**Hand-over after the visit to a wheel-end spares distributor**

The customer supplies repair workshops that look after light trailers and older pickups. They need a replacement wheel bearing: an open, single-row tapered roller bearing, 200,000 a year. It is a mid-priced product. It must not feel cheap in the hand, but workshops do compare prices.

**What it fits (fixed, ABMA inch series 18500)**
- Spindle: bore 41.275 mm, +0.013/0. Spindle fillet up to R3.5.
- Hub: outside diameter 73.025 mm, +0.025/0. Hub fillet up to R1.5. The hub shoulder is open to 64 mm diameter.
- Width over the two back faces: 16.667 mm, +0.203/0. Inner ring 17.463 mm wide, outer ring 12.700 mm.
- Past the hub shoulder there is 2.5 mm of free depth. Nothing may stand out beyond the spindle shoulder.

Two bearings sit opposed in each hub, so each takes thrust one way only. The spindle nut sets the end play. The hub has its own seal, and the fitter packs the grease.

**Duty**
- Normal running: 5 kN radial with 2 kN thrust, for 300,000 km. The tyre rolls 2 m a turn.
- Kerb or pothole blow: 50 kN radial, with no lasting damage that can be felt.
- Hard cornering: 7 kN thrust.
- -40 to 120 °C, in grease.

**Fitting and storage**
- The outer ring is pressed into the hub on its own. Everything else must go onto the spindle by hand as one unit, and must not shed pieces whichever way up it is held.
- It must come out of the box free of rust after a year on the shelf.

Processes and suppliers are open.

**Design reasoning**

**What the wheel asks for**

The fits leave a ring of space 15.9 mm deep between spindle and hub. 300,000 km at 2 m a turn is 150 million turns. The blow is 50 kN and the cornering thrust 7 kN; I design for 55 and 8 kN.

The blow sizes the rollers. With no play, the worst of 19 rollers takes 4.08 × 55 / (19 × cos 13.1°) = 12.1 kN. Under 8 kN of pure thrust each takes only 8 / (19 × sin 13.1°) = 1.9 kN.

**One apex, and how steep a cup**

Both raceways and all rollers are cones with one apex on the axis, 151 mm above the cone's back face. Surface speeds then match along the whole contact, and the rollers roll without sliding.

The cup's half-angle is 13.1°, the rollers' 1.6° and the cone's 9.9°. At 20° the cup would taper by 4.6 mm over its 12.7 mm width. About the same mean wall of 3.8 mm, its thin end would be 1.5 mm instead of 2.3 mm. At 8° every roller would carry 1.6 times as much under thrust (sin 13.1° / sin 8°).

**Nineteen rollers of 8.1 mm**

The rollers average 8.1 mm in diameter and are 11.8 mm long, 10.2 mm of it between the corners. The ISO 76 static rating is 44 × (1 − 0.137) × 19 × 10.2 × 8.1 × cos 13.1° = 58 kN.

Sixteen rollers of 9.6 mm would rate 56 kN, so they gain nothing and take 1.5 mm out of the rings. Twenty-one of the same size would thin the cage's bars from 1.9 to 1.0 mm at their narrowest. A full set without a cage holds 22, but nothing would keep them on the cone once the cup is off.

The ISO 281 dynamic rating is 1.1 × 87.5 × (10.2 cos 13.1°)^(7/9) × 19^(3/4) × 8.1^(29/27) = 49 kN. The running load is equivalent to 0.4 × 5 + 1.72 × 2 = 5.4 kN, which gives about 1,500 million turns.

**Taking the load off the rollers' ends**

At 12.1 kN the mean line pressure on the cone is about 3.5 GPa: √(12,100 × 114,000 / (π × 10.2 × 3.5)), with a combined radius of 3.5 mm. The usual static limit is 4.0 GPa. A straight roller would add peaks at its ends, so its side is straight over the middle 6.2 mm and falls away by 0.015 mm over the 2 mm before each corner. I estimate a peak of 3.8 GPa with this crown, still to be tested.

**Ribs on the cone**

The taper pushes each roller toward its large end with 2 × sin 1.6° = 5.6% of its load, or 0.68 kN in the blow. A rib must stop it. The rollers take 11.5 mm of the cup's 12.7 mm width, which leaves too little for ribs. The cone is 17.46 mm wide and has room for both.

The thrust rib is 57 mm across. The rollers' large ends are spheres of R140, which meet its face near the middle, 0.84 mm from the undercut and 0.79 mm from the outer chamfer. Flat ends would touch at an edge. The rib is 2.35 mm thick at its root. If one roller's push spreads over 6 mm of rim, bending gives 6 × 680 × 1.3 / (6 × 2.35²) = 160 MPa before the notch is counted. The R0.4 notch may double that, still far below the strength of steel at 62 HRC.

At the other end, a 49.3 mm rib keeps the set on the cone. The seated rollers' small ends leave a circle of 48.1 mm. Pocket play lets each move out by 0.12 / sin 24° = 0.3 mm, and with the end play the circle opens to about 48.8 mm. The rib still overlaps by about 0.25 mm a side.

**A cage that holds without touching the rings**

The cage is a conical dish of 1 mm DC01 steel. A nylon cage could snap over the rollers, but 120 °C in grease is about its limit for long service.

The wall lies outside the rollers' axes. Each pocket has guide faces enclosing 48°, with 0.12 mm of play, and a mouth 0.7 mm narrower than the roller, so no roller falls outward. The wall clears the cup's raceway by 1.4 mm, and the flange's 52 mm hole clears the small rib by 1.35 mm a side.

**Making 200,000 sets**

- **Rings:** 100Cr6, forged as rings, turned in two chuckings, hardened through to 62 HRC, ground and oiled. A 15 mm slice of 75 mm bar weighs 0.52 kg, for a cup of about 0.08 kg. Grinding wheels need room to run out, so the cone has an undercut at the thrust rib and a relief at the small one.
- **Rollers:** 3.8 million a year, so they are cold-headed from 100Cr6 wire, tumbled and hardened. Only the crowned side and the large end are ground. Heading wants no undercut along the axis, and the roller has none.
- **Cage:** blanked, drawn, pierced, tumbled and coined. This asks for one sheet thickness and bars wider than the sheet. It stays soft, because it is closed at assembly.

No finished parts are bought, only bar, wire, strip and oil.

**Getting the cone past its own rollers**

1. The cage starts with its bars bowed out by 0.35 mm near the small end.
2. The rollers go into the pockets from inside.
3. The cone enters through the cage's large end, small rib first. The rollers' small ends tip out by 0.7 mm, which opens their circle to about 49.5 mm and lets the rib pass.
4. A conical die presses the bars straight. Cone, rollers and cage are now one unit.
5. The cup is set on last and lifts off freely.

**Check against the brief**

- **Bore, outside diameter, width:** met at 41.281, 73.037 and 16.769 mm. The rings are 17.463 and 12.700 mm wide.
- **Fillets:** met. The cone's R4.2 corner clears R3.5, and the cup's rounded corner, 1.5 × 1.6 mm, clears R1.5.
- **Free depth past the hub shoulder:** met. The cage stands 1.6 mm past it, 1.9 mm with its play, and passes the 64 mm opening. At the other end it stops 1.5 mm short of the spindle shoulder, 1.25 mm with play.
- **300,000 km:** met by calculation, 1,500 million turns against 150 million. With the opposed bearing's own thrust of 0.5 × 5 / 1.72 = 1.5 kN added, about 440 million remain.
- **50 kN blow:** to be tested. The 58 kN rating covers it, but the estimated peak pressure is close to the limit, and end play at the nut would raise it. At 50 kN and ISO 76's factor of 5 for play, the worst roller takes 13.5 kN and the peak is about 4.0 GPa, the limit. It must be worked out for the largest end play, and the crown changed if it goes over.
- **7 kN thrust:** met by calculation. 8 kN puts 1.9 kN on each roller, and 5 kN of radial load adds about 2 × 5 / (19 × cos 13.1°) = 0.5 kN to the worst one, far below the 12.1 kN of the blow.
- **-40 to 120 °C:** to be tested with the grease.
- **One unit in the hand:** met as drawn, by the 0.25 mm overlap and the narrow pocket mouths, but not yet shown for pressed cages. Only 0.1 mm more play at each guide face (0.25 × sin 24°) uses up the overlap, so the closed pockets need a tolerance.
- **A year on the shelf:** oiled; to be tested.
- **Mid price:** not costed. The feel in the hand is still to be judged on samples.

**What I accept**

- The cup's 2.3 mm thin end relies on the hub behind it, so the blow must be tested in a hub.
- The cone's undercut reaches under the rib, where our radial grooving tools cannot follow. A slanted wheel with an R0.4 nose grinds it after hardening, which means slow feed and frequent dressing. The rib's strength rests on that radius, so it is checked on first articles.
- The cage's windows take several indexed press strokes and several sets of tools.
- The rib passes the tipped rollers with under 0.1 mm a side, so the bow of the bars must be held closely. Whether pressing can is open: a trial must show it, or the bow must grow.

design.py (build123d, millimetres) builds the pieces and their assembly, and ends with product, the parts list, where each made piece names the folder of its shop programs. Its other words: bodies: what moves as one, the first standing still; joints: a tree, each at 0 in the pose drawn; lifts_off: kept on by its weight, or free to be pulled out; couples: gears, screws, belts and cables; order: each copy with the way it comes from, and how far; show: about six seconds of the product at work; set: formed after fitting; part_of: the larger machine; carries: the load of its use; yearly: how many are made in a year; spec: the ratings, loads, sizes and flows of such a product; aside: pushed off its place meanwhile.

FILE: design.py
"""Single-row tapered roller bearing 18590/18520, lying on the back face of its cone."""
from math import cos, radians, sin, sqrt, tan

from build123d import *


# Standard faces, ABMA inch series 18500: cone 18590 on the spindle, cup 18520 in the hub
INCH = 25.4
BORE = 13 / 8 * INCH + 0.006  # middle of +0.013/0
OUTSIDE = 23 / 8 * INCH + 0.012  # middle of +0.025/0
WIDTH = 21 / 32 * INCH + 0.1  # from back face to back face, middle of +0.203/0
CONE_WIDTH = 11 / 16 * INCH
CUP_WIDTH = INCH / 2
BORE_CORNER = 4.2  # clears the spindle's fillet of R3.5

# Raceways, rollers and cage are cones with one apex on the axis, so the rollers roll without sliding
APEX = 151  # above the cone's back face
CUP_ANGLE = 13.1  # half-angle
ROLLER_ANGLE = 1.6  # half-angle
AXIS_ANGLE = CUP_ANGLE - ROLLER_ANGLE
CONE_ANGLE = AXIS_ANGLE - ROLLER_ANGLE

# Rollers
ROLLERS = 19
FIRST_ROLLER = -91  # degrees from +x
ROLLER_LENGTH = 11.8
ROLLER_CORNER = 0.8
CROWN, CROWN_LENGTH = 0.015, 2  # the side falls away in an arc toward each corner, which takes the load off its ends
SMALL_END = 139  # from the apex
LARGE_END = SMALL_END + ROLLER_LENGTH
END_SPHERE = 140  # radius of the large end
RECESS_D, RECESS_DEPTH = 3, 0.4  # in the large end

# Cup
CUP_Z = WIDTH - CUP_WIDTH
CHAMFER = 0.6  # at the upper mouth of both rings
CUP_FRONT_CHAMFER = 0.3
CUP_CORNER_W, CUP_CORNER_H, CUP_CORNER_R = 1.5, 1.6, 2  # leads into the hub and clears its fillet of R1.5

# Cone
SMALL_RIB_D = 49.3  # larger than the circle inside the rollers, which keeps them on the cone
SMALL_RIB_GAP = 0.3  # to the seated rollers
THRUST_RIB_D = 57
THRUST_ANGLE = CONE_ANGLE + 0.5  # the ray on which the rollers touch the thrust rib
RIB_CHAMFER = 0.3
RELIEF_R, RELIEF_DEPTH = 0.5, 0.3  # grinding relief at the foot of the small rib
RACEWAY_START = 3.2  # below it a rounded undercut in the corner frees both the raceway and the thrust face
UNDERCUT_D = 53.2  # where it ends and the thrust face starts
UNDERCUT_R, UNDERCUT_FLANK = 0.4, 20  # its radius, and the angle at which each flank leaves its face

# Cage
SHEET = 1
CAGE_ANGLE = 12.1  # inside of the wall, which lies outside the rollers' axes
CAGE_TOP = 18.4
CAGE_HOLE = 52
CAGE_BEND = 2  # inside radius
CAGE_RIM = 1.5  # height of the large ring's edge
POCKET_ANGLE = 48  # between the two guide faces
POCKET_PLAY = 0.12  # at each guide face
POCKET_LIP = 0.35  # the window's mouth is this much narrower than its roller, a side, so that it can't fall out
POCKET_END_PLAY = 0.25  # at each end
POCKET_CORNER = 0.5
BAR_BOW, BOW_Z = 0.35, 14.2  # the bars stand out so far at this height until the cone is in and they are closed
ROLLER_LIFT = 0.7  # how far the rollers' small ends stand out while the small rib passes

# Loads in newtons
STATIC_RATING = 55000  # radial
THRUST = 8000  # in hard cornering

# Turns for one turn of the cup, with the cone still
CAGE_RATIO = sin(radians(CUP_ANGLE)) / (sin(radians(CUP_ANGLE)) + sin(radians(CONE_ANGLE)))
ROLLER_RATIO = (1 - CAGE_RATIO) * sin(radians(CUP_ANGLE)) / sin(radians(ROLLER_ANGLE))


def ray(angle, distance):
    """(r, z) at a distance from the apex, down the cone of this half-angle."""
    return distance * sin(radians(angle)), APEX - distance * cos(radians(angle))


def radius_at(angle, z):
    """Radius of the cone of this half-angle at height z."""
    return (APEX - z) * tan(radians(angle))


def square_to(angle, distance, diameter):
    """(r, z) at this diameter on the face that stands square to a ray, at a distance from the apex."""
    r, z = ray(angle, distance)
    return diameter / 2, z + (diameter / 2 - r) * tan(radians(angle))


def crossing(a, a_angle, b, b_angle):
    """(r, z) where two lines cross, each given by a point and the angle by which it rises outward."""
    a_slope, b_slope = tan(radians(a_angle)), tan(radians(b_angle))
    r = (b[1] - a[1] + a[0] * a_slope - b[0] * b_slope) / (a_slope - b_slope)
    return r, a[1] + (r - a[0]) * a_slope


def roller_radius(distance):
    return distance * tan(radians(ROLLER_ANGLE))


def roller_side(z):
    """(r, z) on the roller's crowned side, at a height over its large end."""
    into_crown = max(ROLLER_CORNER + CROWN_LENGTH - min(z, ROLLER_LENGTH - z), 0)
    return roller_radius(LARGE_END - z) - CROWN * (into_crown / CROWN_LENGTH) ** 2, z


def seats():
    """Each roller's place: origin in the middle of the large end, z along the roller, x outward."""
    place = Pos(SEAT_R, 0, SEAT_Z) * Rot(Y=-AXIS_ANGLE)
    return [Rot(Z=FIRST_ROLLER + 360 * i / ROLLERS) * place for i in range(ROLLERS)]


def corners(sketch, *points):
    return [sketch.vertices().sort_by_distance((*point, 0))[0] for point in points]


SEAT_R, SEAT_Z = ray(AXIS_ANGLE, LARGE_END)
CUP_CORNER = (OUTSIDE / 2 - CUP_CORNER_W, CUP_WIDTH), (OUTSIDE / 2, CUP_WIDTH - CUP_CORNER_H)
THRUST_TIP = square_to(THRUST_ANGLE, LARGE_END, THRUST_RIB_D)
SMALL_TIP = square_to(AXIS_ANGLE, SMALL_END - SMALL_RIB_GAP, SMALL_RIB_D)
RACEWAY = [(radius_at(CONE_ANGLE, z), z) for z in (RACEWAY_START, SMALL_TIP[1] - RELIEF_R)]
RELIEF = RACEWAY[1][0] + RELIEF_R - RELIEF_DEPTH, RACEWAY[1][1]
THRUST_FOOT = square_to(THRUST_ANGLE, LARGE_END, UNDERCUT_D)
UNDERCUT = crossing(RACEWAY[0], CONE_ANGLE + 90 - UNDERCUT_FLANK, THRUST_FOOT, THRUST_ANGLE + UNDERCUT_FLANK)
POCKET_ENDS = LARGE_END + POCKET_END_PLAY, SMALL_END - POCKET_END_PLAY


def make_cup():
    """Outer ring, standing on its narrow front face."""
    front_in, front_out = (radius_at(CUP_ANGLE, CUP_Z), 0), (OUTSIDE / 2, 0)
    back_in = (radius_at(CUP_ANGLE, WIDTH), CUP_WIDTH)
    with BuildPart() as cup:
        with BuildSketch(Plane.XZ) as section:
            with BuildLine():
                Polyline(CUP_CORNER[0], back_in, front_in, front_out, CUP_CORNER[1])
                RadiusArc(*CUP_CORNER, CUP_CORNER_R)
            make_face()
            chamfer(corners(section, front_in, front_out), CUP_FRONT_CHAMFER)
            chamfer(corners(section, back_in), CHAMFER)
        revolve(axis=Axis.Z)
    return cup.part


def make_cone():
    """Inner ring, standing on its back face: thrust rib, raceway, retaining rib."""
    back_in, back_out = (BORE / 2, 0), (THRUST_RIB_D / 2, 0)
    front_in, front_out = (BORE / 2, CONE_WIDTH), (SMALL_RIB_D / 2, CONE_WIDTH)
    small_foot = (RELIEF[0], SMALL_TIP[1])
    with BuildPart() as cone:
        with BuildSketch(Plane.XZ) as section:
            Polygon(back_in, back_out, THRUST_TIP, THRUST_FOOT, UNDERCUT, *RACEWAY,
                    small_foot, SMALL_TIP, front_out, front_in, align=None)
            fillet(corners(section, back_in), BORE_CORNER)
            fillet(corners(section, UNDERCUT), UNDERCUT_R)
            chamfer(corners(section, back_out, THRUST_TIP, front_out), RIB_CHAMFER)
            chamfer(corners(section, front_in), CHAMFER)
            with Locations(RELIEF):
                Circle(RELIEF_R, mode=Mode.SUBTRACT)
        revolve(axis=Axis.Z)
    return cone.part


def make_roller():
    """Tapered roller, standing on its spherical large end."""
    large_edge = roller_side(END_SPHERE - sqrt(END_SPHERE**2 - roller_radius(LARGE_END) ** 2))
    small_edge, crowned = roller_side(ROLLER_LENGTH), ROLLER_CORNER + CROWN_LENGTH
    recess_r = (RECESS_D**2 / 4 + RECESS_DEPTH**2) / (2 * RECESS_DEPTH)
    with BuildPart() as roller:
        with BuildSketch(Plane.XZ) as section:
            with BuildLine():
                TangentArc((0, 0), large_edge, tangent=(1, 0))
                middle = Line(roller_side(crowned), roller_side(ROLLER_LENGTH - crowned))
                TangentArc(middle @ 0, large_edge, tangent=-(middle % 0))
                TangentArc(middle @ 1, small_edge, tangent=middle % 1)
                Polyline(small_edge, (0, ROLLER_LENGTH), (0, 0))
            make_face()
            fillet(corners(section, large_edge, small_edge), ROLLER_CORNER)
            with Locations((0, RECESS_DEPTH - recess_r)):
                Circle(recess_r, mode=Mode.SUBTRACT)
        revolve(axis=Axis.Z)
    return roller.part


def pocket():
    """The room for one roller, in the roller's frame: a straight-sided window whose inner edges are coined to guide faces."""
    half = radians(POCKET_ANGLE / 2)
    with BuildPart() as room:
        for distance in POCKET_ENDS:
            depth = roller_radius(distance)
            wide, mouth = (depth + POCKET_PLAY) / cos(half), depth - POCKET_LIP
            side = [(0, wide), ((wide - mouth) / tan(half), mouth), (depth, mouth)]
            with BuildSketch(Plane.XY.offset(LARGE_END - distance)):
                Polygon(*((x, -y) for x, y in side), *reversed(side), align=None)
        loft(ruled=True)
        fillet(room.edges().filter_by(Plane.XY).filter_by(Axis.Y, reverse=True), POCKET_CORNER)
    return room.part


def cage_dish(bow=0, hole=CAGE_HOLE, rim=CAGE_RIM):
    """The drawn dish: a flange, a bend and a conical wall of one thickness, which may be bowed between its two rings."""
    under, bowed = CAGE_TOP - SHEET, [(SEAT_Z, 0), (BOW_Z, bow)] if bow else []
    inside = [(radius_at(CAGE_ANGLE, z) + out, z) for z, out in ((rim - SHEET, 0), *bowed, (under, 0))]
    with BuildPart() as dish:
        with BuildSketch(Plane.XZ):
            with BuildLine() as section:
                Polyline(*inside, (hole / 2, under))
                fillet(corners(section, inside[-1]), CAGE_BEND)
                offset(amount=SHEET, side=Side.RIGHT, kind=Kind.INTERSECTION)
            make_face()
        revolve(axis=Axis.Z)
        split(bisect_by=Plane.XY.offset(rim))
    return dish.part


def make_cage():
    """Pressed cage as closed, with heights from the cone's back face."""
    dish, window = cage_dish(), pocket()
    with BuildPart() as cage:
        add(dish)
        with Locations(*seats()):
            add(window, mode=Mode.SUBTRACT)
    return cage.part


if __name__ == "__main__":
    roller = make_roller()
    assembly = Compound(children=[
        Location((0, 0, 0)) * make_cone(),  # Cone-1
        Location((0, 0, 0)) * make_cage(),  # Cage-1
        *[seat * roller for seat in seats()],  # Roller
        Location((0, 0, CUP_Z)) * make_cup(),  # Cup-1
    ])

ROLLER_FRAMES = {f"Roller-{i + 1}": Plane(seat) for i, seat in enumerate(seats())}
ROLLING = {"drive": "wheel", "friction": True, "planet": True}
product = {
    "name": "Tapered roller bearing 18590/18520",
    "yearly": 200000,
    "part_of": "wheel hub",
    "pieces": {
        "Cone": {"folder": "cone", "material": "bearing steel 100Cr6", "finish": "ground steel"},
        "Cage": {"folder": "cage", "material": "steel DC01", "finish": "dark grey steel", "set": True},
        "Roller": {"folder": "roller", "material": "bearing steel 100Cr6", "finish": "ground steel"},
        "Cup": {"folder": "cup", "material": "bearing steel 100Cr6", "finish": "ground steel"},
    },
    "bodies": {"cone": ["Cone-1"], "cup": ["Cup-1"], "cage": ["Cage-1"], **{name.lower(): [name] for name in ROLLER_FRAMES}},
    "joints": [
        # Drawn seated: the end play of 0.025 to 0.125 is set by the spindle's nut, which belongs to the vehicle
        {"name": "wheel", "type": "hinge", "on": "cone", "moves": "cup", "at": [0, 0, WIDTH / 2], "axis": [0, 0, 1], "lifts_off": True},
        # Cage and rollers have no pivots: the cage rides on the rollers, and these on the raceways and the thrust rib
        {"name": "orbit", "type": "hinge", "on": "cone", "moves": "cage", "at": [0, 0, WIDTH / 2], "axis": [0, 0, 1]},
        *[{"name": f"{name} spin", "type": "hinge", "on": "cage", "moves": name.lower(),
           "at": frame.origin + frame.z_dir * ROLLER_LENGTH / 2, "axis": frame.z_dir} for name, frame in ROLLER_FRAMES.items()],
    ],
    "couples": [
        # All rollers roll on both rings and push the cage round; each couple names one contact
        {"follows": "orbit", "ratio": CAGE_RATIO, "between": ["Roller-1", "Cone-1"], **ROLLING},
        *[{"follows": f"{name} spin", "ratio": ROLLER_RATIO, "between": [name, "Cup-1"], **ROLLING} for name in ROLLER_FRAMES],
    ],
    "order": [
        {"put": ["Cage-1"]},
        *[{"put": [name], "path": [frame.x_dir * -10, [0, 0, -25]]} for name, frame in ROLLER_FRAMES.items()],
        {"put": ["Cone-1"], "from": [0, 0, -1], "travel": 25,
         "aside": {name: frame.x_dir * ROLLER_LIFT for name, frame in ROLLER_FRAMES.items()}},
        {"put": ["Cup-1"], "from": [0, 0, 1], "travel": 25},
    ],
    "show": [{"move": {"wheel": 360}, "seconds": 6, "steady": True}],
    "carries": [{"on": ["Cup-1"], "newtons": THRUST}],
    "spec": {"size": [OUTSIDE, OUTSIDE, CAGE_TOP], "grams": 280,
             "loads": [{"on": "Cup-1", "newtons": STATIC_RATING, "way": [0, 1, 0], "at": [0, -OUTSIDE / 2, CUP_Z + CUP_WIDTH / 2]}]},
}
